Hello,

We build indexing conveyors and need a parallel-shaft servo gearmotor for them: a servo motor beside the driven roller, with a gearbox whose hollow output slides onto the roller's shaft. We need 5,000 a year. It is a mid-priced product: it must earn its place on cost, but a stopped line costs our customers more than the drive.

At the output we need 74 N m continuously and 360 N m for starts and stops, at about 150 rpm (roughly 1.2 kW). The gearbox and its support must stand 400 N m in both directions. With the power off it must hold 170 N m. We expect 15,000 running hours at the continuous torque.

The roller's shaft is 35 k6 with a 10 x 8 key to DIN 6885, and the drive may cover 150 mm of it. Our frame takes the reaction on one M12 bolt with rubber buffers, in a slot 140 to 180 mm from the shaft. Some machines use a front flange instead: six M10 screws on a 110 mm circle and a 90 j6 spigot, 3.5 mm long. The whole drive must stay within 400 mm along the shaft and 340 x 180 mm across it, and weigh no more than 17 kg without oil. The shafts are always level, but the motor may lie beside the roller or above it.

Our inverter sits in a cabinet. It gives 330 V, 3 A continuously and 15 A at peak, switches a 24 V brake, and reads a two-pole resolver and a PT1000 in the winding. Our cables end in M23 plugs, six-pin for power and twelve-pin for signals. The PT1000 must be insulated from the winding to IEC 61800-5-1. A fitter must be able to swap a drive without setting the resolver's angle again.

It runs in still air at -20 to +40 °C, with dust and splashes, to IP54.

Regards,
Conveyor engineering

The designer's answer:

## From the roller back to the rotor

74 N m at 150 rpm is 1.16 kW. Tooth counts of 74/15 and 71/14 give a ratio of 25.02. At 96% efficiency the motor needs 74 / (25.02 x 0.96) = 3.1 N m continuously and 15 N m at peak, at 3,750 rpm. Eight poles make that 250 Hz. Holding 170 N m takes 6.8 N m at the rotor, so I choose an 8 N m brake.

## What else could carry the load

| Question | Chosen | Loses, and why |
|---|---|---|
| Ratio | two helical pairs | Direct drive: 24 times the torque of a 71 mm stack means 1.7 m of stack at the same bore. One pair: 350 teeth of module 1.75 are over 600 mm across, against 180 |
| Motor to gearbox | pinion pressed into the rotor | Coupling: it and a second pair of bearings would have to fit into the 35 mm of length left |
| Housing | one casting with an end cover | Two halves: each shaft's bores would be lined up only by dowels |
| Reaction | lug cast on the housing | Bolted arm: another piece and another joint |
| Intermediate bearings | cylindrical rollers | A 6203 ball bearing lasts (9.6/4.2)³ = 12 million turns at peak, or 260 h; the roller bearing about 7,000 h |

## Gears that fit between the cheeks

The axes lie 46 and 76 mm apart. The first pair has module 1 and a wheel 18 mm wide; the second has module 1.75 and a wheel 32 mm wide, 129.4 mm across its tips. At peak the teeth carry 15 / 0.00775 = 1.9 kN and 73 / 0.0125 = 5.8 kN. Both gears on the intermediate shaft have the same hand, so their thrusts of 0.5 and 1.2 kN partly cancel.

The motor's pinion overhangs its bearing and bends away from the wheel. Its flanks therefore fall away by 0.0025 mm per mm from a ridge 2.5 mm behind the free end. Two hobbing cuts make this ridge, and the teeth run as hardened. I estimate 1,400 MPa on the flanks against 1,500 for endless life. A lead error of 0.012 mm would exceed that, so the first pinions go on a lead tester; if they fail, the flanks must be ground.

## 400 N m from the bore to the bolt

- **Hollow shaft.** Between its 55 mm journals and 35 mm bore, torsion is 15 MPa, before the notch effect of the keyways, still to be worked out. The roller's key takes 400 / 0.0175 = 23 kN; to check its pressure I need its length from the buyer. The wheel's 0.06 mm shrink fit holds about 600 N m at a friction of 0.12, even if only the 76 mm hub counts; its key is a second lock.
- **Lug.** Its hole is 157.5 mm from the shaft, so the bolt takes 400 / 0.1575 = 2.5 kN. The force bends the lug sideways, so it thickens from 14.5 mm at its edge to about 20 mm at its R4 root. If it breaks, the drive swings round the roller. With a root of 15 mm I estimate 55 MPa there, against an as-cast fatigue limit of 55 to 60; 20 mm brings this down to 55 x (15/20)² = 31 MPa. The rib that feeds the root from inside is 20 mm wide at its narrow end, since behind a thinner one the root would shrink into pores.
- **Front ring.** It has six M10 threads and a 90 mm recess, 4 mm deep, for the flange machines.

## A motor cooled only by its skin

The stator is 80 mm outside with a 71 mm stack. Its flux alternates at 250 Hz, so its sheets are 0.35 mm thick; the rotor's flux is steady, and 0.5 mm does. Bobbins slide onto the star of teeth from outside before the yoke closes round them. Resin leads their heat to the iron. The magnets lie in two rows staggered by 7.5°, half the 15° cogging step of 8 poles and 12 teeth.

The aluminium body grips the stator by 0.1 mm. Near 115 °C it loses 80 x 11.5e-6 x 95 = 0.09 mm of that, so a tab in a keyway takes the torque and retaining compound helps. The hot shells also stretch the four M4 tie screws, by about 2 kN each, so these get only 1.8 N m. A touch burns at that heat, so the rear shield carries a warning label, and a guard, open to the air, must go wherever hands can reach the motor. The model has none; the buyer must say whether the frame can carry it.

## Brake, resolver and leads

The brake is built up on the rotor, where a feeler gauge reaches its 0.3 mm gap. Only a press fit holds its hub against the magnet's pull; r6 in H7 can leave just 0.007 mm of grip, to be checked before release.

The resolver's stator is turned to zero while direct current holds the rotor on phase U, then clamped. Every drive thus has the same offset.

Two angled M23 receptacles sit on the rear shield. Inside, a moulded duct keeps the leads off the shaft and gives the PT1000's leads their own chamber; a two-layer sleeve insulates the sensor. The earth lead runs to the shield with no plug between.

## Materials and processes at 5,000 a year

| Pieces | Material | Process and what it asks |
|---|---|---|
| Gear housing | A356 | gravity die casting round a sand core: 5 mm walls, 1.2° draft; bearing bores finished from one side |
| Rear shield | A356 | gravity die casting, for its thick ribs |
| End cover, front shield, resolver cover | A380 | die casting: thin walls, cored bosses |
| Motor body | 6063-T6 | extrusion: one section, turned ends |
| Wheels, pinion shaft, motor pinion | 16MnCr5 | turned and hobbed, carburised, seats ground; the output wheel is forged first |
| Hollow shaft, spacer | C45 | turned and ground |
| Rotor shaft | 42CrMo4 | turned, seal track induction-hardened, ground |
| Stator sheets; rotor sheets | M270-35A; M400-50A | stamped, baked into stacks |
| Bobbins, lead duct | PPS-GF40 | injection moulding: draft |
| Balance rings | brass | turned; drilled to balance |
| Connection board | FR4 | four layers, potted in |
| Gasket; plate and label | NBR rubber; PET | die-cut |

Bearings, seals, keys, magnets, wire, brake, resolver, connectors, plugs and screws are bought.

## Order of building, and service

1. Wind, close and pot the stator; shrink the body on.
2. Press the pinion into the bare rotor shaft; add core, magnets, brake and bearings.
3. Join rotor, shields and stator; set the resolver; close its cover.
4. Hold the warm first wheel inside the housing and drop the chilled pinion shaft through it. The 29.6 mm pinion just passes the wheel's 30 mm bore.
5. Feed in the output wheel through the open end, then the hollow shaft, its bearings and seals.
6. Close the end cover, turn the motor's pinion into mesh, fill with oil.

Four M6 screws release the motor. Four M12 x 1.5 oil ports serve both positions; vent, level and drain change places.

## Check against the brief

| Target | Verdict |
|---|---|
| 74 N m at about 150 rpm | Met by torque and ratio: 74 N m, 149.9 rpm. Heat to be tested: I estimate 135 °C in the winding, and the inverter trips at 150 |
| 360 N m peak | Not shown cold at low speed: the torque at 15 A must be worked out with the iron saturated. To be tested hot: with a 66 mm stack 15 A would then give an estimated 14.1 N m, or 339 at the output, so the stack is 71 mm long: 14.1 x 71/66 = 15.2 N m, or about 364 at the output. This costs 5 mm of length and 8% more voltage at speed. Missed at 150 rpm: 360 N m there takes 5.9 kW from the motor, and 15 A lose 3 x 15² x 5.4 Ω = 3.6 kW in its hot winding, but 1.73 x 330 V x 15 A is only 8.6 kVA. The buyer must say how fast the roller turns when it still needs 360 N m; for 150 rpm the motor must be a larger one, which the model doesn't have |
| 400 N m both ways | To be tested, at the lug's root first. The first pinion's flanks reach about 1,400 x √(400/360) = 1,480 MPa; the tooth roots, bent both ways, have yet to be calculated |
| Hold 170 N m | Met at the brake's rated torque: 8 x 25.02 = 200. To be tested with the motor hot |
| 15,000 h | To be tested. The motor's front bearing carries 0.55 kN: (11.9/0.55)³ million turns, about 45,000 h. Grease and shaft seal are unproven. At peak torque and full speed that bearing has only some 400 h, so the buyer must give the number and length of starts and stops |
| Shaft, bolt and flange | Met: 35 H7 bore with 10 mm keyway, 14 mm hole at 157.5 mm, 110 mm circle, 90 H7 recess 4 mm deep for the 3.5 mm spigot |
| 150 mm of shaft; 400 x 340 x 180 mm | Met: 135; 364.5 x 299.4 x 161 |
| 17 kg | Met by estimate: 15 kg |
| Motor beside or above | Met, with the plugs changed over |
| Inverter and M23 plugs | Plugs and current met: about 2.4 A continuously when hot. To be tested: 74 N m at 150 rpm on the 330 V. It takes 1.73 x (3.1 x 393 / (3 x 2.4) + 2.4 x 5.4) = 315 V before the winding's inductance, which must be added; above 330 V the coils need fewer turns, and 15 A then give less torque |
| PT1000 insulation | To be tested at 4 kV; creepage and clearance at the plugs to be worked out |
| Swap without resetting | Met by the common zero |
| IP54, -20 to +40 °C | To be tested |
| Mid price | Not costed: parts and labour must be priced at 5,000 a year |

design.py (build123d, millimetres) builds the pieces and their assembly, and ends with product, the parts list, where each made piece names the folder of its shop programs. Its other words: bodies: what moves as one, the first standing still; joins: how the copies of a body hold; joints: a tree, each at 0 in the pose drawn; couples: gears, screws, belts and cables; cables: drawn only; order: each copy with the way it comes from, and how far; show: about six seconds of the product at work; stands: false if it is held, hung or bolted down; mounted: what a wall, door or bench holds; part_of: the larger machine; yearly: how many are made in a year; spec: the ratings, loads, sizes and flows of such a product; drives: what moves each axis. Part 1 of 3:

FILE: design.py
"""Parallel-shaft servo gearmotor: a two-stage helical gearbox with hollow output and torque lug
driven by an 8-pole servo motor with holding brake and resolver.

Pieces on a shaft are drawn about that shaft, with z the depth from the output end of the hollow shaft.
In the housing, x runs from the output axis away from the motor, and y points to the side that it lies on.
"""
import functools
import math
from collections import namedtuple

from build123d import *


# ---------------------------------------------------------------- shafts and gears
MID_X, MOTOR_X = -76, -122      # intermediate and motor axis
Gear = namedtuple("Gear", "module teeth helix shift start end ridge fall", defaults=(0, 0))
BACKLASH = 0.06                 # taken off each tooth
# The flanks of both pinions fall away each way from a ridge, by their fall for each mm along the face. On the motor's pinion
# the ridge lies near the free end, which makes up for what the shafts bend at peak torque, either way round
# The teeth run as hobbed and hardened and are not ground; two cuts give the ridge, in place of a crown
HELIX_1 = math.degrees(math.acos(1.0 * (15 + 74) / 2 / (MID_X - MOTOR_X)))
HELIX_2 = math.degrees(math.acos(1.75 * (14 + 71) / 2 / -MID_X))
PINION_1 = Gear(1.0, 15, -HELIX_1, 0.3, 80, 101, ridge=82.5, fall=0.0025)     # on the motor
WHEEL_1 = Gear(1.0, 74, HELIX_1, -0.3, 81, 99)
PINION_2 = Gear(1.75, 14, HELIX_2, 0.3, 36.5, 69.5, ridge=52, fall=0.0008)    # same hand as its wheel, so that the thrusts partly cancel
WHEEL_2 = Gear(1.75, 71, -HELIX_2, -0.3, 37, 69)      # on the output
RATIO_1, RATIO_2 = WHEEL_1.teeth / PINION_1.teeth, WHEEL_2.teeth / PINION_2.teeth

Ring = namedtuple("Ring", "bore outer width")
Rollers = namedtuple("Rollers", "bore outer width race rib")
OUT_BEARING = Ring(55, 90, 18)                                       # 6011
# NJ 2203 and NJ 204: their rings part, so each is pressed in on its own, and the smaller passes the larger one's seat
MID_FRONT, MID_REAR, RIB_W = Rollers(17, 40, 16, 22.1, 25), Rollers(20, 47, 14, 26.5, 29.7), 2.5
FRONT_BEARING, REAR_BEARING = Ring(25, 47, 12), Ring(15, 35, 11)     # 6005 and 6202, shielded and greased for life
OUT_SEAL, MOTOR_SEAL = Ring(55, 90, 8), Ring(25, 32, 6)              # radial shaft seals
OUT_CLIP, MID_CLIP, SHAFT_CLIP = Ring(90, 93.5, 3), Ring(47, 49.5, 1.75), Ring(23.9, 25, 1.2)  # grooves of DIN 472 and DIN 471
OUT_GROOVE_W, MID_GROOVE_W, SHAFT_GROOVE_W = 3.15, 1.85, 1.3
SHIM = 0.5                      # DIN 988, picked on assembly to set end play and the brake's gap
OUT_BEARING_Z, MID_BEARING_Z = (17.5, 102), (13, 101)
OUT_SEAL_Z, BORE_CAP_Z, BORE_CAP_W = (6, 124.5), 119, 6.5
CENTRING_D = OUT_SEAL.outer + 0.02      # 90 H7 ahead of the seal, for a machine flange's 90 j6 spigot, 3.5 long
OUT_CLIP_Z = (OUT_BEARING_Z[0] - OUT_CLIP.width, OUT_BEARING_Z[1] + OUT_BEARING.width + SHIM)
MID_CLIP_Z = MID_BEARING_Z[1] + MID_REAR.width + SHIM
OUT_GROOVE_Z = (OUT_BEARING_Z[0] - OUT_GROOVE_W, OUT_CLIP_Z[1] + OUT_CLIP.width - OUT_GROOVE_W)
MID_GROOVE_Z = MID_CLIP_Z + MID_CLIP.width - MID_GROOVE_W
K5 = 0.01                       # oversize of bearing journals
# oversize of seats
SNUG = 0.03                     # motor pinion: pressed home in the bare shaft, before it has bearings
HUB_GRIP = 0.04                 # brake hub, r6 in H7: pressed home likewise; this fit alone holds it against the magnet's pull
WARM = 0.04                     # first wheel: at 150 C, with the shaft at -40 C, this turns into 0.025 of play, and the shaft drops through
SHRUNK = 0.06                   # output wheel and balance rings, which go on warm too
TRACK = 0.05                    # seal tracks lie this far under size, so that the bearings pass without scoring them
OUT_SEAT_BORE, *MID_SEAT_BORES = (bearing.outer - 0.02 for bearing in (OUT_BEARING, MID_FRONT, MID_REAR))     # the tight limit of K7, as is usual in aluminium
LEAD_IN = 0.5

Key = namedtuple("Key", "width height length shaft_depth hub_depth middle")
OUT_KEY = Key(16, 10, 28, 6, 4.3, 53)       # DIN 6885 A
MID_KEY = Key(8, 7, 14, 4, 3.3, 91.5)
BRAKE_KEY = MID_KEY._replace(middle=182)
KEYWAY_R = 0.5                              # in the corners of keyways
SHAFT_LENGTH, SHAFT_BORE = 135, 35          # H7, for a 35 k6 machine shaft
BORE_KEYWAY = (10, 3.3)                     # DIN 6885 for a 10 x 8 key
BORE_RELIEF = (35.5, 22, 80)                # diameter, from, to: where the wheel's fit draws the bore in
BORE_GROOVE = (37, 122, 123.6)              # DIN 472 35 x 1.5, for the washer that draws the drive onto the machine's shaft
OUT_SEAT_D, OUT_COLLAR_D = 58, 64
MID_SEAT_D, MID_SEAT_Z, MID_NECK_D, MID_COLLAR_D = 30, 83.5, 21.5, 35
PINION_SHANK_D, PINION_SHANK_END = 13, 119
KNURL_D, KNURL_END = 12.75, 124     # the shank's hard, straight-knurled tip cuts itself into the drilled end of the socket at any angle
WEB_RADII, WEB_DEPTH = (38, 54), 7          # forged recess in each face of the output wheel

# ---------------------------------------------------------------- gear housing
PARTING, DRAFT, WALL, LEDGE = 91, 1.2, 5, 5
CAST_STOCK = 2
FRONT, STEP, END_X = 15, 43.5, 65           # output face, the face over the first stage, joint of the end cover
SLOPE_X, SWEEP_X, SWEEP_R = (-64, -78.5), -85, 165
BACK, BACK_SLOPE = 127.5, 0.05              # motor-side face at the output axis, and its rise along x
Slab = namedtuple("Slab", "half tip corner inset")
TRUNK, CHEEKS = Slab(53, -190, -179.5, 0), Slab(80, -179, -166.5, LEDGE)
EDGE_R, ROOT_R = 2.5, 2
EDGE_BREAK = 0.4                            # on the cut edges that a hand meets
BAND_W, BAND_H = 6.5, 0.5                   # fettled land along the parting
RING_R, RING_SKIRT_R, RING_FACE, REAR_RING_FACE = 50, 50.5, 2, 133
BOLT_R, BOLT_BOSS_R, BOLT_THREAD = 55, 9, 17            # 6 x M10 on a 110 circle
BULGE_R, BULGE_FACE, BULGE_NECK = 27.5, 4, 48
LUG_T, LUG_FACE, LUG_TIP_X, LUG_EDGE_R = 14, 4.5, -171, 330
LUG_DRAFT, LUG_ROOT_R = 3, 4                # it thickens to 20 at its root, where the reaction bends it to and fro with 31 MPa
LUG_HOLE, LUG_HOLE_D = (-157.5, 24.5), 14                 # for an M12 bolt with rubber buffers
NOSE_RIB_W, NOSE_RIB_X, NOSE_RIB_DRAFT = 24, -164, 2    # inside the nose: it widens toward the motor's seat, and feeds the lug's root from there
MOTOR_FACE, SPIGOT_D, FLANGE_R, FLANGE_BOLT_R, FLANGE_BOSS_R = 126, 38, 59, 55, 8.5
OUT_BOSS_R, MID_BOSS_R, BOSS_GAP = 52, 29, (35, 101.5)  # bearing bosses inside, and the room between them
BOLT_BOSS_END = RING_FACE + BOLT_THREAD + 10
MID_RELIEF_D, MID_RELIEF_Z = 33, 9.5
MID_MOUTH_D, MID_MOUTH_L = 44, 5.5                      # cored funnel that leads the front intermediate bearing into its seat
# Oil ports, M12 x 1.5 to DIN 908: x, y and seat. On its cheek: the vent, the drain, a spare, and the level plug in the end cover.
# Hung with its lug up, the vent changes places with the spare, the drain is the level plug, and the cover's plug drains it
PLUGS, COVER_PLUG, PLUG_SEAT_D = [(-50, -64, 118), (-50, 64, 118), (-146, -66, 112.5)], (97, -10, 20), 20
PLUG_THREAD, PLUG_BOSS_R, PLUG_BOSS_L = 10.5, 12, 11
COVER_SCREWS = [(z, s * y) for s in (-1, 1) for z, y in ((22, 39), (27.5, 71), (73, 71.5), (118, 71.5), (123.5, 26))]
COVER_DOWELS, DOWEL = [(95, -72), (100, 72)], (6, 12)   # unlike places: the cover fits one way
RIM_W, RIM_DEPTH, COVER_BOSS_R, COVER_BOSS_DEPTH = 10.5, 8, 6.5, 23     # the rim is thick enough to feed the bosses on it
M6_THREAD = 16
GASKET_T, GASKET_SET, GASKET_W = 0.5, 0.4, 7.5      # as cut, as squeezed, and its width
COVER_T, COVER_CROWN, COVER_ARCH_R, COVER_WALL, COVER_RIM, COVER_POCKET_R = 5.5, 19.5, 125, 3.5, 6, 6.5
DIE_STOCK, SHIELD_STOCK = 0.6, 1.2      # on the machined faces of die castings, and of the gravity-cast rear shield
PLATE_SIZE, PLATE_AT, FOIL_T = (60, 26), (34, 74.5), 0.2

# ---------------------------------------------------------------- motor, outside
BODY_HALF, BODY_R, RIB_R, RIB_AT = 43.5, 45.5, 5, 23.5
TIE_SCREWS = [(a * RIB_AT, b * (BODY_HALF - RIB_R)) for a in (-1, 1) for b in (-1, 1)]
CAP_SCREWS = [(y, x) for x, y in TIE_SCREWS]
FLANGE_PARTING, FLANGE_BACK, BODY_Z, SHIELD_STEP, SHIELD_BACK, MOTOR_END = 143, 151, (199, 266), 284, 340, 364
PAD_W, PAD_R = 21, 66
LOBE_R, LOBE_ANGLE = 67, 43                             # the flange is wider over the intermediate bore
TAG_X, TAG_TOP, TAG_Z = (15.5, 29), 59, (139, 169)       # raised block on the upper rib
SHIELD_GROW, SHIELD_DRAFT = 2.2, 0.6                    # the rear shield stands this far beyond the body, at its back
SHIELD_BEVEL, PANEL_W, PANEL_END, PANEL_DEPTH = 1.8, 28, 274, 0.6     # its bevelled front edge, and the low panel on each flat there
PLUG_PAD_X, PLUG_PAD_W, PLUG_PAD_T, PLUG_PAD_Z = -49.5, 68, 6.5, 311    # seat of the connectors
SOCKET_Z, SOCKET_Y, SOCKET_HOLE_D = 326.5, 13.5, 14
SOCKET_FLANGE, SOCKET_PITCH, SOCKET_FLANGE_T, SOCKET_HEIGHT = 25, 19.8, 3, 24.5     # M23 angled receptacles
POWER_REACH, SIGNAL_REACH, SIGNAL_SWIVEL = 40, 30, -90      # the signal connector is turned down
LABEL_SIDE, LABEL_Z = 30, 318

# ---------------------------------------------------------------- motor, inside
NOSE_Z, SPIGOT_Z, SPIGOT_GROOVE = PINION_1.end, 113, (34.8, 121, 2.65)      # groove of a 34.5 x 2 O-ring: root, place, width
NECK_D, CLIP_ROOM = 30, (36, 128.2)     # behind the seal; round the shaft's circlip: diameter, floor
FRONT_BEARING_Z, REAR_BEARING_Z, WAVE_H = 130, 319, 2
FLANGE_WALL, FLANGE_FLOOR, HUB_R, FLANGE_SEAT = 4.5, 146, 27, 133
RIB_CORE_D, RIB_CORE_END, TAG_CORE, PIN_DRAFT = 7, 181, (22.8, -47.5), 1.5
# The brake is built up on the rotor, where a feeler gauge reaches its gap; the shim between its nose and the front bearing sets it.
# The screws, locked at 1.5 N m, then draw the nose against that bearing's outer ring, so no size of the shield enters the gap.
BRAKE_Z, BRAKE_D, BRAKE_L, BRAKE_GAP, BRAKE_BOLT_R, BRAKE_SEAT_END = 150, 74, 24, 0.3, 32.5, 189.5
BRAKE_FLOOR, BRAKE_NOSE = BRAKE_Z - 0.5, FRONT_BEARING_Z + FRONT_BEARING.width + SHIM
BRAKE_PIN, BRAKE_PIN_ANGLE = (4, 4.5), 45       # clocks the magnet to its screws
BRAKE_PLUG, BRAKE_PLUG_R, BRAKE_PLUG_Z = (3.5, 7), 36.75, (170, 192)    # potted in the stator, it enters the brake's socket as the body seats
BONDED_SEAL, TOOTHED_WASHER, LUG_SHEET = Ring(4.1, 7, 1), Ring(4.3, 8, 0.5), 0.8
JOINT_D, JOINT_L, CORD, SQUEEZED = 84, 4, 1.5, 1.2      # spigots of the body, each on an O-ring
CAP_JOINT_D, CAP_JOINT_L, CAP_WALL, CAP_SEAT = 81, 3, 3, 358
# The tie screws are tightened to 1.8 N m only, since the shells stretch them further when hot.
TIE_SEAT, TIE_LENGTH, TIE_THREAD, CAP_THREAD, M3_THREAD = 333, 145, 13, 9, 6
SHIELD_FLOOR, SHIELD_HUB_R, EARTH_AT = 336, 21.5, (0, -31)
WINDOW_R, WINDOW_W, WINDOW_ARC = 29.4, 14, 72           # in the rear shield's floor: the lead duct stands in it, and the plugs pass beside that
# Tabs, ribs and a flat clock the stator, the magnets and the resolver's rotor. The resolver's stator is turned to zero under three
# clamps while a direct current holds the rotor on phase U, so that every motor has the same offset.
RESOLVER_D, RESOLVER_Z, RESOLVER_L, RESOLVER_BOLT_R, RESOLVER_BORE = 37, 336, 16, 24, 12
RESOLVER_FLANGE, RESOLVER_FLAT, RESOLVER_FLAT_Z, CLAMP_D, CLAMP_T = Ring(RESOLVER_D, 42, 2), 5.2, 339, 9, 3.5
CLAMP_SPAN, CLAMP_RELIEF = 5.4, 0.3     # between toe and heel a clamp stands clear of the shield
ROTOR_SEAT_D, ROTOR_COLLAR_D, ROTOR_END, ROTOR_THREAD = 30, 35, 359, (10, 1)
STACK_Z, STACK_L, SLOTS, POLES = 197, 71, 12, 8
STATOR_SHEET_T, CORE_SHEET_T = 0.35, 0.5    # the stator's flux turns at 250 Hz, so its sheets are thin; the rotor's is steady
STATOR_SHEETS, CORE_SHEETS = (int(STACK_L / t) for t in (STATOR_SHEET_T, CORE_SHEET_T))
STATOR_D, YOKE_BORE, STATOR_BORE, GLUE = 80, 70, 46, 0.04
STATOR_GRIP, BODY_SWELL = 0.1, 0.08     # the shrink fit outlasts what the body gains when hot; it widens the body's spigots
TOOTH_W, TOOTH_TIP, SHOE_X, BRIDGE, LEAD_NOTCH = 6.5, 36, 24.5, 0.4, (4, 1.9)
NOTCH_ANGLE, YOKE_TAB, BODY_KEYWAY, BODY_SHOULDER_D = 165, (3, 0.5), (3.1, 0.7), 78.8       # the tab lies opposite the notch
SENSOR, SENSOR_R, SENSOR_HOLE = (1.9, 7), 32, 3
SLEEVE_D, SLEEVE_Z = 2.8, (270.5, 286)      # two layers that part the sensor's circuit from the winding's, to IEC 61800-5-1
BOBBIN_X, BOBBIN_WALL, BOBBIN_HALF, BOBBIN_END = (24.55, 33.8), 0.85, (6.3, 8.6), 6.5
WIRE_D, WIRE_SLOT, POST_W, POST_Z = 0.53, 1.2, 2.8, (STACK_L / 2 + 0.6, STACK_L / 2 + 5)
COIL_PIN, COIL_PIN_AT, COIL_PIN_SUNK = (1, 8.5), (34.9, 3), 3.5
BOARD_D, BOARD_BORE, BOARD_T = 75, 49, 1.6
BOARD_Z = STACK_Z + STACK_L + BOBBIN_END
RESIN_D, RESIN_Z = 76, (186.5, 281)         # it covers the board and its joints
TERMINAL_R, TERMINAL_ANGLES, TERMINAL_HOLE, COIL_HOLE = 35.3, (195, 225, 255), 1.5, 1.3
PHASE_WIRE, BRAKE_WIRE, SIGNAL_WIRE = 1.6, 1.1, 0.8     # 0.75, 0.25 and 0.14 mm2, in PTFE
WIRE_BEND = 3.3                         # radius of their bends, in diameters
DUCT_X, DUCT, DUCT_WALL, DUCT_DRAFT = -29, (10, 22), 1.2, 0.5
DUCT_Z, DUCT_MOUTH = (BOARD_Z + BOARD_T, 334), (-30, 307)       # foot and top; its outer side is open beyond that x, up to that z
Plug = namedtuple("Plug", "width length rows pitch wire")
WINDING_PLUG, SENSOR_PLUG, RESOLVER_PLUG = Plug(6, 10.4, 3, 3, PHASE_WIRE), Plug(6, 4.2, 1, 3, SIGNAL_WIRE), Plug(4.5, 7, 3, 2, SIGNAL_WIRE)
WINDING_WAY, SENSOR_WAY = (-3.6, 12.4), (6.7, 6.2)      # the duct's two chambers: middle and width
PLUG_NOSE, PLUG_GRIP, PLUG_WALL, SOCKET_FLOOR = 6, 5, 1, 4
RESOLVER_PLUG_R, RESOLVER_PLUG_ANGLE, RESOLVER_PLUG_Z = 22, 70, 343.5
CORE_D, CORE_TAB, MAGNET_T, MAGNET_ARC, SKEW, BANDAGE_T, BALANCE_T = 38, (4, 1.5), 3, 38, 7.5, 0.3, 4
CORE_RIB = (2.25, 1.2)                  # between the magnets: width, height
MAGNET_L = 35.1                         # glued against a balance ring, with play toward the ribs of the stack's other half
TAB_SLOT_DEPTH = 1.8

PITCH = {3: 0.5, 4: 0.7, 6: 1.0, 10: 1.5}
TAP_DRILL = {3: 2.5, 4: 3.3, 6: 5.0, 10: 8.5}
CLEARANCE = {3: 3.4, 4: 4.5, 6: 6.6}
COUNTERBORE = {4: 7.5, 6: 11}


# ================================================================ shared features
def polar(radius, angle):
    return radius * math.cos(math.radians(angle)), radius * math.sin(math.radians(angle))


def circle_of(radius, count, first=0, centre_x=0):
    return [(centre_x + x, y) for x, y in (polar(radius, first + 360 * k / count) for k in range(count))]


def rise(length, angle):
    return length * math.tan(math.radians(angle))


def back_at(x):
    return BACK + BACK_SLOPE * x


def half_section(points):
    """The (radius, z) outline of a round piece."""
    with BuildSketch(Plane.XZ) as section:
        with BuildLine():
            Polyline(*points, close=True)
        make_face()
    return section.sketch


def stepped(start, steps, lead=LEAD_IN):
    """The (radius, z) skin of a shaft from its (diameter, end) steps, with a lead-in on each outside corner."""
    points, z = [], start
    sizes = [0, *(d for d, _ in steps), 0]
    for before, (d, end), after in zip(sizes, steps, sizes[2:]):
        first, last = min(lead, (d - before) / 4), min(lead, (d - after) / 4)
        points += [(d / 2 - first, z), (d / 2, z + first)] if first > 0 else [(d / 2, z)]
        points += [(d / 2, end - last), (d / 2 - last, end)] if last > 0 else [(d / 2, end)]
        z = end
    return points


def bored(d, start, end, lead=LEAD_IN):
    """The (radius, z) skin of a through bore, from its end back to its start."""
    return [(d / 2 + lead, end), (d / 2, end - lead), (d / 2, start + lead), (d / 2 + lead, start)]


def creases(part):
    """The edges at which two faces meet at an angle."""
    beside = {}
    for face in part.faces():
        for edge in face.edges():
            beside.setdefault(edge, []).append(face)
    return ShapeList(edge for edge, faces in beside.items()
                     if len(faces) == 2 and faces[0].normal_at(edge @ 0.5).get_angle(faces[1].normal_at(edge @ 0.5)) > 15)


def tapered(outline, length, angle):
    """A prism on the outline that narrows away from it."""
    plane = Plane(origin=(0, 0, outline.vertices()[0].Z), z_dir=(0, 0, math.copysign(1, length)))
    with BuildPart() as prism:
        extrude(outline, abs(length), dir=plane.z_dir)
        draft(prism.faces().filter_by(Plane.XY, reverse=True), plane, angle)
    return prism.part


def drill_depth(size, thread):
    return thread + 3 * PITCH[size]


@functools.cache
def tapped_hole(size, thread):
    """A blind tapped hole that runs down from z = 0."""
    core, depth = TAP_DRILL[size] / 2, drill_depth(size, thread)
    with BuildPart() as hole:
        revolve(half_section([(0, 3), (size / 2, 3), (size / 2, -thread), (core, -thread), (core, -depth), (0, -depth - rise(core, 20))]), Axis.Z)
    return hole.part


def keyseat(key, shaft_d):
    """The outline of a parallel key, on the floor of its seat on the +x side."""
    with BuildSketch(Plane.YZ.offset(shaft_d / 2 - key.shaft_depth)) as outline:
        with Locations((0, key.middle)):
            SlotOverall(key.length, key.width, rotation=90)
    return outline.sketch


def keyway(width, reach, z):
    """A broached keyway on the +x side of a bore."""
    with BuildSketch(Plane.XY.offset(z)) as outline:
        RectangleRounded(reach, width, KEYWAY_R, align=(Align.MIN, Align.CENTER))
    return outline.sketch


def pitch_r(gear):
    return gear.module * gear.teeth / 2 / math.cos(math.radians(gear.helix))


def tip_d(gear):
    return 2 * (pitch_r(gear) + gear.module * (1 + gear.shift))


def twist(gear, z):
    """How far a tooth has wound round the axis at depth z."""
    return math.degrees(rise(z - gear.start, gear.helix) / pitch_r(gear))


def relief(gear, z):
    """How far each flank has fallen away on the pitch circle at depth z."""
    return gear.fall * abs(z - gear.ridge)


def toothed_outline(gear, relieved):
    """20 degree involute teeth; one points along +x."""
    r, tip = pitch_r(gear), tip_d(gear) / 2
    root = tip - 2.25 * gear.module
    pressure = math.atan(rise(1, 20) / math.cos(math.radians(gear.helix)))
    base = r * math.cos(pressure)
    involute = lambda angle: math.tan(angle) - angle
    half = lambda at: math.degrees((math.pi / 2 + 2 * rise(gear.shift, 20)) / gear.teeth - (BACKLASH / 2 + relieved) / r
                                   + involute(pressure) - involute(math.acos(min(base / at, 1))))
    radii = [root + (tip - root) * f for f in (0, 0.2, 0.45, 0.7, 1)]
    rising, falling = [polar(at, -half(at)) for at in radii], [polar(at, half(at)) for at in radii[::-1]]
    with BuildLine() as tooth:
        Spline(*rising)
        ThreePointArc(rising[-1], (tip, 0), falling[0])
        Spline(*falling)
        Line(falling[-1], polar(root, 360 / gear.teeth - half(root)))
    return Wire([edge.rotate(Axis.Z, 360 * k / gear.teeth) for k in range(gear.teeth) for edge in tooth.edges()])


def helical_teeth(gear):
    depths = [gear.start + (gear.end - gear.start) * k / 4 for k in range(5)]
    return Solid.make_loft([Pos(0, 0, z) * Rot(0, 0, twist(gear, z)) * toothed_outline(gear, relief(gear, z)) for z in depths])


def in_mesh(pinion, wheel, wheel_turn):
    """The turn of a pinion that stands on the -x side of its wheel."""
    wheel_pitches = (wheel_turn + twist(wheel, wheel.start) - 180) * wheel.teeth / 360
    return (0.5 - wheel_pitches) % 1 * 360 / pinion.teeth - twist(pinion, wheel.start)


# ================================================================ gear housing
FAR_X, NEAR_X = 110, -205       # both ends of the outlines lie beyond the housing
BOLTS = circle_of(BOLT_R, 6, 30)
FLANGE_BOLTS = circle_of(FLANGE_BOLT_R, 4, 45)
MOTOR_BOLTS = circle_of(FLANGE_BOLT_R, 4, 45, MOTOR_X)
END_FACE = Plane((END_X, 0, 0), x_dir=(0, 0, 1), z_dir=(1, 0, 0))       # its x is the depth
LUG_FLANKS = [Plane((LUG_HOLE[0], s * (LUG_T / 2 + rise(LUG_HOLE[1], LUG_DRAFT)), LUG_HOLE[1]), z_dir=(0, s, -rise(1, LUG_DRAFT))) for s in (-1, 1)]     # at its hole


def plan_outline(inset):
    """The housing seen along the lug's hole: output face, slope, sweep over the first stage, back."""
    sweep_end = (NEAR_X, STEP + SWEEP_R - math.sqrt(SWEEP_R ** 2 - (NEAR_X - SWEEP_X) ** 2))
    with BuildSketch(Plane.XZ) as outline:
        with BuildLine():
            Polyline(sweep_end, (NEAR_X, back_at(NEAR_X)), (FAR_X, back_at(FAR_X)), (FAR_X, FRONT),
                     (SLOPE_X[0], FRONT), (SLOPE_X[1], STEP), (SWEEP_X, STEP))
            TangentArc((SWEEP_X, STEP), sweep_end, tangent=(-1, 0))
        make_face()
        if inset:
            offset(amount=-inset, kind=Kind.INTERSECTION)
        fillet(outline.vertices().filter_by(lambda v: SWEEP_X + 4 < v.X < 0), 5)
    return outline.sketch


def parting_outline(slab, wall=0):
    """The housing seen along the shafts, with its rounded nose."""
    half, tip, corner = slab.half - wall, slab.tip + wall, slab.corner + wall * 0.7
    with BuildSketch(Plane.XY.offset(PARTING)) as outline:
        with BuildLine():
            Polyline((corner, half), (FAR_X + 10, half), (FAR_X + 10, -half), (corner, -half))
            ThreePointArc((corner, -half), (tip, 0), (corner, half))
        make_face()
        fillet(outline.vertices().filter_by(lambda v: v.X < 0), 3.5)
    return outline.sketch


def drafted_slab(slab, wall=0):
    with BuildPart() as body:
        extrude(parting_outline(slab, wall), PARTING, dir=(0, 0, -1))
        draft(body.faces().filter_by(Plane.XY, reverse=True), Plane((0, 0, PARTING), z_dir=(0, 0, -1)), DRAFT)
        mirror(about=Plane.XY.offset(PARTING))
        extrude(plan_outline(slab.inset + wall), 100, both=True, mode=Mode.INTERSECT)
        fillet(creases(body.part).filter_by(lambda e: e.center().X < FAR_X - 15), EDGE_R)
    return body.part


def joint_outline(inset=0):
    """The end of the housing, which the cover follows: x is the depth."""
    edge = lambda slab, z: (z, slab.half - rise(abs(z - PARTING), DRAFT))
    back = back_at(END_X)
    side = [edge(TRUNK, FRONT), edge(TRUNK, FRONT + LEDGE), edge(CHEEKS, FRONT + LEDGE), edge(CHEEKS, PARTING),
            edge(CHEEKS, back - LEDGE), edge(TRUNK, back - LEDGE), edge(TRUNK, back)]
    with BuildSketch() as outline:
        with BuildLine():
            Polyline(*side, *[(z, -y) for z, y in side[::-1]], close=True)
        make_face()
        if inset:
            offset(amount=-inset, kind=Kind.INTERSECTION)
        fillet(outline.vertices().filter_by(lambda v: abs(v.X - PARTING) > 5), ROOT_R)
    return outline.sketch


def gasket_opening():
    """It runs round the bosses of the cover's screws and dowels."""
    with BuildSketch() as mouth:
        add(joint_outline(GASKET_W))
        with Locations(*COVER_SCREWS, *COVER_DOWELS):
            Circle(COVER_BOSS_R, mode=Mode.SUBTRACT)
    return mouth.sketch


def sector(radius, half_angle):
    with BuildSketch() as outline:
        with BuildLine():
            Polyline(polar(radius, half_angle), (0, 0), polar(radius, -half_angle))
            ThreePointArc(polar(radius, -half_angle), (radius, 0), polar(radius, half_angle))
        make_face()
        fillet(outline.vertices().filter_by(lambda v: v.X > 1), 2)
    return outline.sketch


def flange_outline(z, grow=0, pads=True):
    """The motor's flange: a disc with four screw bosses, three pads and a lobe."""
    with BuildSketch(Plane.XY.offset(z)) as outline:
        Circle(FLANGE_R + grow)
        with Locations(*FLANGE_BOLTS):
            Circle(FLANGE_BOSS_R + grow)
        if pads:
            RectangleRounded(2 * PAD_R, PAD_W, 2)
            RectangleRounded(PAD_W, 2 * PAD_R, 2)
            add(sector(LOBE_R, LOBE_ANGLE))
        fillet(outline.vertices().filter_by(lambda v: math.hypot(v.X, v.Y) < FLANGE_R + grow + 0.1), 2.5)
    return outline.sketch


def torque_lug():
    root_x, root_z = MID_X - BULGE_R + 8, PARTING - 5
    edge_root = (TRUNK.tip + 3.5, root_z)
    with BuildPart() as lug:
        with BuildSketch(Plane.XZ) as outline:
            with BuildLine():
                Polyline(edge_root, (root_x, root_z), (root_x, LUG_FACE), (LUG_TIP_X, LUG_FACE))
                RadiusArc((LUG_TIP_X, LUG_FACE), edge_root, LUG_EDGE_R)
            make_face()
            fillet(outline.vertices().group_by(Axis.Y)[0].sort_by(Axis.X)[0], 4)
        extrude(amount=LUG_T, both=True)
        with BuildSketch(Plane.YZ):
            root = LUG_T / 2 + rise(PARTING, LUG_DRAFT)
            Polygon((-LUG_T / 2, 0), (LUG_T / 2, 0), (root, PARTING), (-root, PARTING), align=None)
        extrude(amount=NEAR_X, mode=Mode.INTERSECT)
        fillet(creases(lug.part).filter_by(lambda e: e.center().X < root_x - 1 and e.center().Z < root_z - 1), 1.5)
    return lug.part


def bearing_bulge():
    """The closed boss over the intermediate shaft's front bearing."""
    length = STEP + WALL - BULGE_FACE
    with BuildPart() as bulge:
        with BuildSketch(Plane.XY.offset(STEP + WALL)):
            with Locations((MID_X, 0)):
                Circle(BULGE_R + 1.1)
        extrude(amount=-length, taper=1.5)
        fillet(bulge.faces().sort_by(Axis.Z)[0].edges(), 1.5)
    return bulge.part


@functools.cache
def housing_skin():
    """The outside of the housing as cast, with stock on the ring faces, the motor face and the end."""
    ring_root = FRONT + 2 * LEDGE
    grow = rise(ring_root - RING_FACE, 2)
    with BuildPart() as skin:
        add(drafted_slab(TRUNK))
        add(drafted_slab(CHEEKS))
        fillet(creases(skin.part).filter_by(lambda e: e.center().X < FAR_X - 15), ROOT_R)
        add(torque_lug())
        fillet(skin.edges(Select.NEW), LUG_ROOT_R)
        add(bearing_bulge())
        fillet(skin.edges(Select.NEW), 3)
        # output ring with its six bosses, and the neck that ties the bulge to it
        with BuildSketch(Plane.XY.offset(ring_root), mode=Mode.PRIVATE) as ring:
            Circle(RING_R + grow)
            with PolarLocations(0, len(BOLTS) // 2, 30, 180):
                SlotCenterToCenter(2 * BOLT_R, 2 * (BOLT_BOSS_R + grow))
            fillet(ring.vertices().filter_by(lambda v: math.hypot(v.X, v.Y) < RING_R + grow + 0.1), 3)
        add(tapered(ring.sketch, RING_FACE - CAST_STOCK - ring_root, 2))
        fillet(skin.edges(Select.NEW), ROOT_R)
        with BuildSketch(Plane.XY.offset(ring_root)):
            with Locations((MID_X, 0)):
                Rectangle(-MID_X - RING_R + 12, BULGE_NECK + 2 * grow, align=(Align.MIN, Align.CENTER))
        extrude(amount=BULGE_FACE - ring_root, taper=2)
        # seats on the motor side
        seat_root = back_at(TRUNK.tip) - 2 * LEDGE
        with BuildSketch(Plane.XY.offset(seat_root)):
            with Locations((MOTOR_X, 0)):
                add(flange_outline(0, pads=False))
            with Locations((MID_X, 0)):
                Circle(MID_BOSS_R + 1)
        extrude(amount=MOTOR_FACE + CAST_STOCK - seat_root, taper=1.5)
        with Locations((0, 0, BOSS_GAP[1])):
            length = REAR_RING_FACE + CAST_STOCK - BOSS_GAP[1]
            Cone(RING_R + rise(length, 2), RING_R, length, align=(Align.CENTER, Align.CENTER, Align.MIN))
        # land along the parting of each cheek
        with BuildSketch(Plane.YZ.offset(CHEEKS.corner + 3)):
            top = CHEEKS.half + BAND_H
            Polygon((top - 0.1, PARTING - BAND_W / 2), (top, PARTING), (top - 0.1, PARTING + BAND_W / 2),
                    (top - 2, PARTING + BAND_W / 2), (top - 2, PARTING - BAND_W / 2), align=None)
            mirror(about=Plane.YZ)
        extrude(amount=FAR_X - CHEEKS.corner - 10)
        with BuildSketch(Plane.XZ):
            lean = rise(PARTING, 1)
            Polygon((END_X + CAST_STOCK + lean / 2, PARTING), (END_X + CAST_STOCK - lean / 2, 0), (END_X + CAST_STOCK - lean / 2, -5), (2 * FAR_X, -5),
                    (2 * FAR_X, 2 * PARTING), (END_X + CAST_STOCK - lean / 2, 2 * PARTING), align=None)
        extrude(amount=100, both=True, mode=Mode.SUBTRACT)
    return skin.part


def cored_bores():
    """Each bore as the core leaves it: centre x, radius, from, to."""
    return [(0, OUT_BEARING.outer / 2 - CAST_STOCK, RING_FACE - CAST_STOCK, REAR_RING_FACE + CAST_STOCK),
            (MID_X, MID_REAR.outer / 2 - CAST_STOCK, BOSS_GAP[1] - 1, MOTOR_FACE + CAST_STOCK),
            (MOTOR_X, SPIGOT_D / 2 - CAST_STOCK, BOSS_GAP[1] - 1, MOTOR_FACE + CAST_STOCK)]


def nose_rib():
    """From the motor's seat down the inside of the nose to the lug's root."""
    with BuildPart() as rib:
        with BuildSketch(Plane.XY.offset(MOTOR_FACE)):
            with Locations((NOSE_RIB_X, 0)):
                SlotOverall(NOSE_RIB_X - NEAR_X, NOSE_RIB_W, align=(Align.MAX, Align.CENTER))
        extrude(amount=STEP - MOTOR_FACE, taper=NOSE_RIB_DRAFT)
    return rib.part


@functools.cache
def oil_room():
    """The inside of the housing."""
    up = (Align.CENTER, Align.CENTER, Align.MIN)
    mouth, seat, rib = BOSS_GAP[0] - 1, MID_FRONT.outer / 2 - CAST_STOCK, nose_rib()
    with BuildPart() as room:
        add(drafted_slab(TRUNK, WALL))
        add(drafted_slab(CHEEKS, WALL))
        add(rib, mode=Mode.SUBTRACT)
        fillet(room.edges(Select.NEW), ROOT_R)
        # relief behind the motor seat, through which the rib runs on, and round the second pinion
        with BuildPart():
            with Locations((MOTOR_X, 0, BOSS_GAP[1])):
                Cone(FLANGE_R - 11, FLANGE_R - 12, MOTOR_FACE - WALL - BOSS_GAP[1], align=up)
            add(rib, mode=Mode.SUBTRACT)
        with Locations((MID_X, 0, BOSS_GAP[0] - 2)):
            Cone(MID_MOUTH_D / 2, MID_MOUTH_D / 2 + 0.4, STEP + 2 * WALL - BOSS_GAP[0], align=up)
        with Locations((END_X - RIM_DEPTH, 0, 0)):
            Box(FAR_X, 200, 400, align=(Align.MIN, Align.CENTER, Align.CENTER), mode=Mode.SUBTRACT)
        extrude(END_FACE.offset(-RIM_DEPTH - 1) * joint_outline(RIM_W), RIM_DEPTH + 2 * CAST_STOCK + 1, dir=(1, 0, 0))
        # bosses of bearings, screws and plugs
        front = [(0, 0, OUT_BOSS_R, BOSS_GAP[0]), (MID_X, 0, MID_BOSS_R, mouth),
                 *[(x, y, BOLT_BOSS_R - 1, BOLT_BOSS_END) for x, y in BOLTS]]
        rear = [(0, 0, OUT_BOSS_R, BOSS_GAP[1]), (MID_X, 0, MID_BOSS_R + 0.5, MID_BEARING_Z[1]), (MOTOR_X, 0, SPIGOT_D / 2 + 6, SPIGOT_Z),
                *[(x, y, COVER_BOSS_R + 0.5, MOTOR_FACE - M6_THREAD - 8) for x, y in MOTOR_BOLTS], *[(x, y, PLUG_BOSS_R, z - PLUG_BOSS_L) for x, y, z in PLUGS]]
        for x, y, r, z in front:
            with Locations((x, y, 0)):
                Cone(r + rise(z, 1.5), r, z, align=up, mode=Mode.SUBTRACT)
        for x, y, r, z in rear:
            with Locations((x, y, z)):
                Cone(r, r + rise(SHAFT_LENGTH - z, 1.5), SHAFT_LENGTH - z, align=up, mode=Mode.SUBTRACT)
        with BuildSketch(END_FACE.offset(-COVER_BOSS_DEPTH)):
            with Locations(*COVER_SCREWS, *COVER_DOWELS):
                Circle(COVER_BOSS_R)
        extrude(amount=2 * COVER_BOSS_DEPTH, mode=Mode.SUBTRACT)
        for x, r, start, end in cored_bores():
            with Locations((x, 0, start)):
                Cylinder(r, end - start, align=up)
        with Locations((MID_X, 0, MID_BEARING_Z[0] + CAST_STOCK)):
            Cylinder(seat, mouth - MID_BEARING_Z[0], align=up)
        with Locations((MID_X, 0, mouth - MID_MOUTH_L)):
            Cone(seat, MID_MOUTH_D / 2 - 0.2, MID_MOUTH_L, align=up)
        with Locations((MID_X, 0, MID_RELIEF_Z)):
            Cone(MID_RELIEF_D / 2 - 0.3, MID_RELIEF_D / 2 + 0.3, 10, align=up)
    return room.part


def make_gear_housing():
    up = (Align.CENTER, Align.CENTER, Align.MIN)
    front_r, rear_r, spigot_r = (d / 2 for d in (*MID_SEAT_BORES, SPIGOT_D))
    with BuildPart() as housing:
        add(housing_skin())
        add(oil_room(), mode=Mode.SUBTRACT)
        # machined faces
        split(bisect_by=END_FACE, keep=Keep.BOTTOM)
        split(bisect_by=Plane.XY.offset(RING_FACE), keep=Keep.TOP)
        split(bisect_by=Plane.XY.offset(REAR_RING_FACE), keep=Keep.BOTTOM)
        faces = housing.faces().sort_by(Axis.Z)
        chamfer(faces[0].outer_wire().edges() + faces[-1].outer_wire().edges(), EDGE_BREAK)
        with BuildSketch(Plane.XY.offset(MOTOR_FACE)):
            with Locations((MOTOR_X, 0)):
                Circle(PAD_R)
            with Locations((MID_X, 0)):
                Circle(MID_BOSS_R + 2)
            Circle(RING_SKIRT_R, mode=Mode.SUBTRACT)
        extrude(amount=10, mode=Mode.SUBTRACT)
        # bores of the output, the intermediate shaft and the motor's spigot
        revolve(half_section([(0, RING_FACE), (0, REAR_RING_FACE), *bored(OUT_SEAT_BORE, RING_FACE, REAR_RING_FACE, 1)]), Axis.Z, mode=Mode.SUBTRACT)
        with Locations((0, 0, RING_FACE)):
            Cylinder(CENTRING_D / 2, OUT_SEAL_Z[0] - RING_FACE, align=up, mode=Mode.SUBTRACT)
        for z in OUT_GROOVE_Z:
            with Locations((0, 0, z)):
                Cylinder(OUT_CLIP.outer / 2, OUT_GROOVE_W, align=up, mode=Mode.SUBTRACT)
        with Locations((MID_X, 0, MID_BEARING_Z[0])):
            Cylinder(front_r, STEP, align=up, mode=Mode.SUBTRACT)
        for x, r in ((MID_X, rear_r), (MOTOR_X, spigot_r)):
            with Locations((x, 0, WHEEL_1.end)):
                Cylinder(r, MOTOR_FACE - WHEEL_1.end, align=up, mode=Mode.SUBTRACT)
            with Locations((x, 0, MOTOR_FACE - 1)):
                Cone(r, r + 1, 1, align=up, mode=Mode.SUBTRACT)
        with Locations((MID_X, 0, MID_GROOVE_Z)):
            Cylinder(MID_CLIP.outer / 2, MID_GROOVE_W, align=up, mode=Mode.SUBTRACT)
        # tapped holes, dowel holes, plugs and the lug's hole
        with Locations(*[Location((x, y, RING_FACE), (180, 0, 0)) for x, y in BOLTS]):
            add(tapped_hole(10, BOLT_THREAD), mode=Mode.SUBTRACT)
        with Locations(*[(x, y, MOTOR_FACE) for x, y in MOTOR_BOLTS]):
            add(tapped_hole(6, M6_THREAD), mode=Mode.SUBTRACT)
        with Locations(END_FACE):
            with Locations(*COVER_SCREWS):
                add(tapped_hole(6, M6_THREAD), mode=Mode.SUBTRACT)
            with Locations(*COVER_DOWELS):
                Hole(DOWEL[0] / 2, DOWEL[1] * 2 / 3, mode=Mode.SUBTRACT)
        with Locations(*PLUGS):
            Cylinder(PLUG_SEAT_D / 2, 20, align=up, mode=Mode.SUBTRACT)
            Hole(6, 14)
        with BuildSketch(Plane.XZ):
            with Locations(LUG_HOLE):
                Circle(LUG_HOLE_D / 2)
        extrude(amount=LUG_T, both=True, mode=Mode.SUBTRACT)
        with Locations(*LUG_FLANKS):
            Cone(LUG_HOLE_D / 2 + EDGE_BREAK - 1, LUG_HOLE_D / 2 + EDGE_BREAK + 1, 2, mode=Mode.SUBTRACT)
    return housing.part


# ================================================================ end cover, gasket, plates
def arch(lower=0):
    """The cover seen along the shafts: a flange that rises to an arch over the output wheel."""
    with BuildSketch(Plane.YZ) as outline:
        with Locations((0, COVER_CROWN - COVER_ARCH_R)):
            Circle(COVER_ARCH_R - lower)
        if not lower:
            with Locations((0, COVER_T)):
                Rectangle(200, 20, align=(Align.CENTER, Align.MAX))
    return outline.sketch


@functools.cache
def end_cover_casting():
    """x is the depth, z points away from the housing."""
    up = (Align.CENTER, Align.CENTER, Align.MIN)
    sunk = [(z, y) for z, y in COVER_SCREWS if abs(y) < TRUNK.half]
    with BuildPart() as cover:
        extrude(Plane.XY.offset(-DIE_STOCK) * joint_outline(), COVER_CROWN + 2, dir=(0, 0, 1))
        draft(cover.faces().filter_by(Plane.XY, reverse=True), Plane.XY.offset(-DIE_STOCK), 1.5)
        extrude(arch(), 200, both=True, mode=Mode.INTERSECT)
        # land that carries on the housing's
        with BuildSketch(Plane.XY.offset(-DIE_STOCK)):
            with Locations((PARTING, 0)):
                Rectangle(BAND_W, 2 * (CHEEKS.half + BAND_H))
        extrude(amount=COVER_T + DIE_STOCK + 2.5, taper=3)
        # scallops for the heads of the screws on the arch
        with BuildSketch(Plane.XY.offset(COVER_T)):
            for z, y in sunk:
                with Locations((z - math.copysign(10, PARTING - z), y)):
                    SlotCenterToCenter(20, 2 * COVER_POCKET_R)
        extrude(amount=COVER_CROWN, taper=-3, mode=Mode.SUBTRACT)
        # seat of the oil level plug, and its cored hole
        x, y, seat = COVER_PLUG
        with Locations((x, y, COVER_CROWN - COVER_WALL)):
            Cone(PLUG_SEAT_D / 2, PLUG_SEAT_D / 2 - 0.3, seat + DIE_STOCK - COVER_CROWN + COVER_WALL, align=up)
        add(core_pins(circles_at([(x, y)], 10), seat + DIE_STOCK, 1 - PLUG_THREAD - DIE_STOCK), mode=Mode.SUBTRACT)
        add(end_cover_hollow(), mode=Mode.SUBTRACT)
    return cover.part


def end_cover_hollow():
    """Room for the output wheel."""
    near, far = FRONT + COVER_RIM, back_at(END_X) - COVER_RIM
    with BuildPart() as hollow:
        with BuildSketch(Plane.XY.offset(-DIE_STOCK)) as outline:
            with Locations(((near + far) / 2, 0)):
                Rectangle(far - near, 2 * (TRUNK.half - GASKET_W))
            with Locations(*COVER_SCREWS):
                Circle(COVER_POCKET_R + COVER_WALL, mode=Mode.SUBTRACT)
            fillet(outline.vertices(), 3)
        extrude(amount=COVER_CROWN)
        draft(hollow.faces().filter_by(Plane.XY, reverse=True), Plane.XY.offset(-DIE_STOCK), 2.5)
        extrude(arch(COVER_WALL), 200, both=True, mode=Mode.INTERSECT)
        with Locations((*COVER_PLUG[:2], COVER_PLUG[2] - PLUG_THREAD)):
            Cone(PLUG_SEAT_D / 2 - 1, PLUG_SEAT_D / 2 - 0.2, PLUG_THREAD, align=(Align.CENTER, Align.CENTER, Align.MIN), mode=Mode.SUBTRACT)
        fillet(creases(hollow.part).filter_by(lambda e: e.center().Z > 1), 1.2)
    return hollow.part


def make_end_cover():
    with BuildPart() as cover:
        add(end_cover_casting())
        split(bisect_by=Plane.XY, keep=Keep.TOP)
        with Locations(*COVER_SCREWS):
            Hole(CLEARANCE[6] / 2)
        with Locations(*COVER_DOWELS):
            Hole(DOWEL[0] / 2 + 0.015)
        split(bisect_by=Plane.XY.offset(COVER_PLUG[2]), keep=Keep.BOTTOM)
        with Locations(COVER_PLUG):
            Hole(6)
    return cover.part


def gasket_outline():
    with BuildSketch() as outline:
        add(joint_outline(0.2))
        add(gasket_opening(), mode=Mode.SUBTRACT)
        with Locations(*COVER_SCREWS, *COVER_DOWELS):
            Circle(CLEARANCE[6] / 2, mode=Mode.SUBTRACT)
    return outline.sketch


def make_cover_gasket():
    with BuildPart() as gasket:
        extrude(gasket_outline(), GASKET_T, dir=(0, 0, 1))
    return gasket.part


def make_rating_plate():
    with BuildPart() as plate:
        with BuildSketch():
            RectangleRounded(*PLATE_SIZE, 2)
        extrude(amount=FOIL_T)
    return plate.part


def make_warning_label():
    with BuildPart() as label:
        with BuildSketch() as outline:
            RegularPolygon(LABEL_SIDE / math.sqrt(3), 3, rotation=180)
            fillet(outline.vertices(), 2)
        extrude(amount=FOIL_T)
    return label.part


HOLLOW_STEPS = [(OUT_SEAL.bore - TRACK, OUT_CLIP_Z[0]), (OUT_BEARING.bore + K5, WHEEL_2.start + 0.5), (OUT_SEAT_D + SHRUNK, WHEEL_2.end),
                (OUT_COLLAR_D, OUT_BEARING_Z[1]), (OUT_BEARING.bore + K5, OUT_CLIP_Z[1] + OUT_CLIP.width), (OUT_SEAL.bore - TRACK, SHAFT_LENGTH)]
MID_STEPS = [(MID_FRONT.bore + K5, MID_BEARING_Z[0] + MID_FRONT.width), (MID_NECK_D, PINION_2.start), (tip_d(PINION_2), PINION_2.end),
             (MID_NECK_D, MID_SEAT_Z), (MID_SEAT_D + WARM, WHEEL_1.end), (MID_COLLAR_D, MID_BEARING_Z[1]), (MID_REAR.bore + K5, MID_BEARING_Z[1] + MID_REAR.width)]
PINION_STEPS = [(tip_d(PINION_1), PINION_1.end), (PINION_SHANK_D + SNUG, PINION_SHANK_END), (KNURL_D, KNURL_END)]
SPACER = Ring(OUT_BEARING.bore + 0.1, OUT_COLLAR_D, WHEEL_2.start - OUT_BEARING_Z[0] - OUT_BEARING.width)


def solid_shaft(start, steps):
    return half_section([(0, start), *stepped(start, steps), (0, steps[-1][1])])


def make_hollow_shaft():
    with BuildPart() as shaft:
        revolve(half_section(stepped(0, HOLLOW_STEPS, 1) + bored(SHAFT_BORE, 0, SHAFT_LENGTH, 1)), Axis.Z)
        for d, start, end in (BORE_RELIEF, BORE_GROOVE):
            with Locations((0, 0, (start + end) / 2)):
                Cylinder(d / 2, end - start, mode=Mode.SUBTRACT)
        extrude(keyway(BORE_KEYWAY[0], SHAFT_BORE / 2 + BORE_KEYWAY[1], 0), SHAFT_LENGTH, mode=Mode.SUBTRACT)
        # the wheel's key lies opposite the machine's
        extrude(keyseat(OUT_KEY, OUT_SEAT_D).rotate(Axis.Z, 180), 10, dir=(-1, 0, 0), mode=Mode.SUBTRACT)
    return shaft.part


def web_recesses():
    """A forged ring in each face of the output wheel."""
    (inner, outer), lean = WEB_RADII, rise(WEB_DEPTH, 10)
    with BuildSketch(Plane.XZ) as section:
        for face, way in ((WHEEL_2.start, 1), (WHEEL_2.end, -1)):
            Polygon((inner - lean, face - way * WEB_DEPTH), (outer + lean, face - way * WEB_DEPTH),
                    (outer - lean, face + way * WEB_DEPTH), (inner + lean, face + way * WEB_DEPTH), align=None)
        fillet(section.vertices().filter_by(lambda v: WHEEL_2.start < v.Y < WHEEL_2.end), 4)
    return section.sketch


def make_output_wheel():
    with BuildPart() as wheel:
        add(helical_teeth(WHEEL_2))
        revolve(half_section([(0, WHEEL_2.start), (0, WHEEL_2.end), *bored(OUT_SEAT_D, WHEEL_2.start, WHEEL_2.end, 1)]), Axis.Z, mode=Mode.SUBTRACT)
        revolve(web_recesses(), Axis.Z, mode=Mode.SUBTRACT)
        extrude(keyway(OUT_KEY.width, OUT_SEAT_D / 2 + OUT_KEY.hub_depth, WHEEL_2.start), WHEEL_2.end - WHEEL_2.start, mode=Mode.SUBTRACT)
    return wheel.part


def make_first_wheel():
    with BuildPart() as wheel:
        add(helical_teeth(WHEEL_1))
        revolve(half_section([(0, WHEEL_1.start), (0, WHEEL_1.end), *bored(MID_SEAT_D, WHEEL_1.start, WHEEL_1.end, 1)]), Axis.Z, mode=Mode.SUBTRACT)
        extrude(keyway(MID_KEY.width, MID_SEAT_D / 2 + MID_KEY.hub_depth, WHEEL_1.start), WHEEL_1.end - WHEEL_1.start, mode=Mode.SUBTRACT)
    return wheel.part


def make_pinion_shaft():
    with BuildPart() as shaft:
        revolve(solid_shaft(MID_BEARING_Z[0], [MID_STEPS[0], *MID_STEPS[3:]]), Axis.Z)
        extrude(keyseat(MID_KEY, MID_SEAT_D), 10, dir=(1, 0, 0), mode=Mode.SUBTRACT)
        add(helical_teeth(PINION_2))
    return shaft.part

def make_motor_pinion():
    with BuildPart() as pinion:
        revolve(solid_shaft(PINION_1.end - 2, PINION_STEPS[1:]), Axis.Z)
        add(helical_teeth(PINION_1))
        # the teeth are chamfered where they slide into mesh
        tip, z = tip_d(PINION_1) / 2, PINION_1.start
        revolve(half_section([(tip - LEAD_IN - 1, z - 1), (tip + 1, z - 1), (tip + 1, z + LEAD_IN + 1)]), Axis.Z, mode=Mode.SUBTRACT)
    return pinion.part


def plain_ring(ring, lead=0.3):
    with BuildPart() as part:
        revolve(half_section(stepped(0, [(ring.outer, ring.width)], lead) + bored(ring.bore, 0, ring.width, lead)), Axis.Z)
    return part.part


def make_spacer():
    with BuildPart() as spacer:
        with BuildSketch():
            Circle(SPACER.outer / 2)
            Circle(SPACER.bore / 2, mode=Mode.SUBTRACT)
        extrude(amount=SPACER.width)
    return spacer.part


# ================================================================ motor shell
def motor_outline(z, grow=0):
    """A round body with four flats and eight ribs; its corners are left free for the flange screws."""
    half = BODY_HALF + grow
    with BuildSketch(Plane.XY.offset(z)) as outline:
        Circle(BODY_R + grow)
        Rectangle(2 * half, 2 * half, mode=Mode.INTERSECT)
        for turn, places in ((90, [(-RIB_AT, 0), (RIB_AT, 0)]), (0, [(0, -RIB_AT), (0, RIB_AT)])):
            with Locations(*places):
                SlotOverall(2 * half, 2 * (RIB_R + grow), rotation=turn)
        fillet(outline.vertices().filter_by(lambda v: abs(math.hypot(v.X, v.Y) - BODY_R - grow) < 0.01 and min(abs(v.X), abs(v.Y)) > RIB_AT - RIB_R - 3), 1.5)
    return outline.sketch


def core_pins(outlines, z, length):
    """Tapered pins of the die that take the metal out of thick places."""
    return [tapered(Pos(0, 0, z) * face, length, PIN_DRAFT) for face in outlines.faces()]


def circles_at(places, d):
    with BuildSketch() as circles:
        with Locations(*places):
            Circle(d / 2)
    return circles.sketch


BRAKE_BOLTS, BRAKE_PIN_AT = circle_of(BRAKE_BOLT_R, 4), polar(BRAKE_BOLT_R, BRAKE_PIN_ANGLE)


def flange_pockets():
    """Four pockets that core the flange out between hub, rim and screw bosses."""
    with BuildSketch(Plane.XY.offset(MOTOR_FACE - DIE_STOCK)) as pockets:
        Circle(FLANGE_R - FLANGE_WALL)
        Rectangle(2 * (PAD_R - FLANGE_WALL), PAD_W - 2 * FLANGE_WALL)
        Rectangle(PAD_W - 2 * FLANGE_WALL, 2 * (PAD_R - FLANGE_WALL))
        add(sector(LOBE_R - FLANGE_WALL + 1, LOBE_ANGLE - 5))
        Circle(HUB_R, mode=Mode.SUBTRACT)
        for turn in (45, -45):
            Rectangle(2 * PAD_R, FLANGE_WALL - 1, rotation=turn, mode=Mode.SUBTRACT)
        with Locations(*FLANGE_BOLTS):
            Circle(FLANGE_BOSS_R, mode=Mode.SUBTRACT)
        corners = pockets.vertices().filter_by(lambda v: v.X < 0 or math.hypot(v.X, v.Y) < PAD_R - 5 or abs(v.Y) > FLANGE_R)
        fillet(corners, 2.5)
    return pockets.sketch


def front_shield_bore():
    """The inside of the front shield from its nose to its back."""
    seal_r, seat_r, room_r, back = MOTOR_SEAL.outer / 2, FRONT_BEARING.outer / 2, CLIP_ROOM[0] / 2, BODY_Z[0]
    seal_end, floor = SPIGOT_Z + MOTOR_SEAL.width, back - JOINT_L - SQUEEZED
    return [(seal_r + 0.5, SPIGOT_Z), (seal_r, SPIGOT_Z + 0.5), (seal_r, seal_end), (NECK_D / 2, seal_end), (NECK_D / 2, CLIP_ROOM[1]),
            (room_r, CLIP_ROOM[1]), (room_r, FRONT_BEARING_Z), (seat_r, FRONT_BEARING_Z), (seat_r, BRAKE_FLOOR - 1), (seat_r + 1, BRAKE_FLOOR),
            (STATOR_D / 2, BRAKE_FLOOR), (STATOR_D / 2, floor), (JOINT_D / 2, floor), (JOINT_D / 2, back - 0.5), (JOINT_D / 2 + 0.5, back)]


def raised_block():
    """On the upper rib; its rounded end lies on the flange."""
    width, middle = TAG_X[1] - TAG_X[0], sum(TAG_X) / 2
    with BuildSketch(Plane.XY.offset(FLANGE_PARTING)) as section:
        with Locations((middle, -TAG_TOP)):
            RectangleRounded(width, TAG_TOP - BODY_HALF + RIB_R, 1.5, align=(Align.CENTER, Align.MIN))
    with BuildPart() as block:
        for end in TAG_Z:
            add(tapered(section.sketch, end - FLANGE_PARTING, 1.2))
        with BuildSketch(Plane.XZ):
            with Locations((middle, TAG_Z[0] + 0.2)):
                RectangleRounded(width + 2, 2 * (TAG_Z[1] - TAG_Z[0]), 6, align=(Align.CENTER, Align.MIN))
        extrude(amount=2 * TAG_TOP, mode=Mode.INTERSECT)
    return block.part


@functools.cache
def front_shield_casting():
    s, back = DIE_STOCK, BODY_Z[0] + DIE_STOCK
    lean = lambda length: rise(length, 1.4)
    with BuildPart() as shield:
        add(tapered(flange_outline(FLANGE_PARTING), MOTOR_FACE - s - FLANGE_PARTING, 1.2))
        add(tapered(flange_outline(FLANGE_PARTING), FLANGE_BACK - FLANGE_PARTING, 2))
        fillet(shield.faces().sort_by(Axis.Z)[-1].edges(), 1)
        add(tapered(motor_outline(FLANGE_BACK - 1, rise(back - FLANGE_BACK, 0.7)), back - FLANGE_BACK + 1, 0.7))
        add(raised_block())
        with Locations((0, 0, SPIGOT_Z - s)):
            Cone(SPIGOT_D / 2 + s, SPIGOT_D / 2 + s + 0.4, MOTOR_FACE - SPIGOT_Z + 1, align=(Align.CENTER, Align.CENTER, Align.MIN))
        for pocket in flange_pockets().faces():
            with BuildPart(mode=Mode.SUBTRACT) as core:
                add(tapered(pocket, FLANGE_FLOOR - MOTOR_FACE + s, 2.2))
                fillet(core.faces().sort_by(Axis.Z)[-1].edges(), 0.8)
        # the ribs are cored from both ends, the block from the front
        add(core_pins(circles_at(TIE_SCREWS + CAP_SCREWS, RIB_CORE_D), FLANGE_FLOOR - 1, RIB_CORE_END - FLANGE_FLOOR + 1), mode=Mode.SUBTRACT)
        add(core_pins(circles_at([TAG_CORE], RIB_CORE_D), MOTOR_FACE - s, TAG_Z[1] - 3 - MOTOR_FACE + s), mode=Mode.SUBTRACT)
        add(core_pins(circles_at(CAP_SCREWS, RIB_CORE_D - 2.8), back, RIB_CORE_END + 3 - back), mode=Mode.SUBTRACT)
        add(core_pins(circles_at(TIE_SCREWS, TAP_DRILL[4] - 0.4), back, -TIE_THREAD), mode=Mode.SUBTRACT)
        # cored bore, and the wells for the flange screws' heads
        neck, seat, room = NECK_D / 2 - s, FRONT_BEARING.outer / 2 - s, STATOR_D / 2 - s
        revolve(half_section([(0, SPIGOT_Z - s), (neck - 0.7, SPIGOT_Z - s), (neck, CLIP_ROOM[1] + s), (CLIP_ROOM[0] / 2 - s - 0.2, CLIP_ROOM[1] + s),
                              (CLIP_ROOM[0] / 2 - s, FRONT_BEARING_Z + s), (seat - 0.8, FRONT_BEARING_Z + s), (seat, BRAKE_FLOOR + s),
                              (room - lean(back - BRAKE_Z), BRAKE_FLOOR + s), (room, back), (0, back)]), Axis.Z, mode=Mode.SUBTRACT)
        # blind hole for the brake's pin, in a low boss under the floor
        with Locations((*BRAKE_PIN_AT, BRAKE_FLOOR - BRAKE_PIN[1] - 0.5)):
            with Locations((0, 0, -2)):
                Cone(BRAKE_PIN[0] - 0.2, BRAKE_PIN[0], BRAKE_PIN[1], align=(Align.CENTER, Align.CENTER, Align.MIN))
            Cone(BRAKE_PIN[0] / 2 + 0.05, BRAKE_PIN[0] / 2 + 0.45, BRAKE_PIN[1] + 1.5, align=(Align.CENTER, Align.CENTER, Align.MIN), mode=Mode.SUBTRACT)
        with Locations(*[(x, y, FLANGE_SEAT) for x, y in FLANGE_BOLTS]):
            length = FLANGE_BACK - FLANGE_SEAT
            Cone(COUNTERBORE[6] / 2, COUNTERBORE[6] / 2 + rise(length, 2.3), length, align=(Align.CENTER, Align.CENTER, Align.MIN), mode=Mode.SUBTRACT)
    return shield.part


def spigot_skin():
    root, groove_z, width = SPIGOT_GROOVE
    r = SPIGOT_D / 2 - 0.015
    return [(r - 0.5, SPIGOT_Z), (r, SPIGOT_Z + 0.5), (r, groove_z), (root / 2, groove_z), (root / 2, groove_z + width), (r, groove_z + width), (r, MOTOR_FACE)]


def make_front_shield():
    with BuildPart() as shield:
        add(front_shield_casting())
        revolve(half_section([(0, SPIGOT_Z), *spigot_skin(), (2 * PAD_R, MOTOR_FACE), (2 * PAD_R, NOSE_Z), (0, NOSE_Z)]), Axis.Z, mode=Mode.SUBTRACT)
        split(bisect_by=Plane.XY.offset(BODY_Z[0]), keep=Keep.BOTTOM)
        revolve(half_section([(0, SPIGOT_Z), *front_shield_bore(), (0, BODY_Z[0])]), Axis.Z, mode=Mode.SUBTRACT)
        with Locations(*[(x, y, FLANGE_SEAT) for x, y in FLANGE_BOLTS]):
            Hole(CLEARANCE[6] / 2, 10)
        with Locations(*[(x, y, BRAKE_Z) for x, y in BRAKE_BOLTS]):
            Hole(CLEARANCE[4] / 2, 5)
        with Locations(*[(x, y, BODY_Z[0]) for x, y in TIE_SCREWS]):
            add(tapped_hole(4, TIE_THREAD), mode=Mode.SUBTRACT)
    return shield.part


def body_profile():
    """The extrusion, with stock in its bore."""
    with BuildSketch() as profile:
        add(motor_outline(0))
        Circle(STATOR_D / 2 - 1, mode=Mode.SUBTRACT)
        with Locations(*TIE_SCREWS):
            Circle(CLEARANCE[4] / 2, mode=Mode.SUBTRACT)
    return profile.sketch


BODY_ENDS = (BODY_Z[0] - JOINT_L, BODY_Z[1] + JOINT_L)
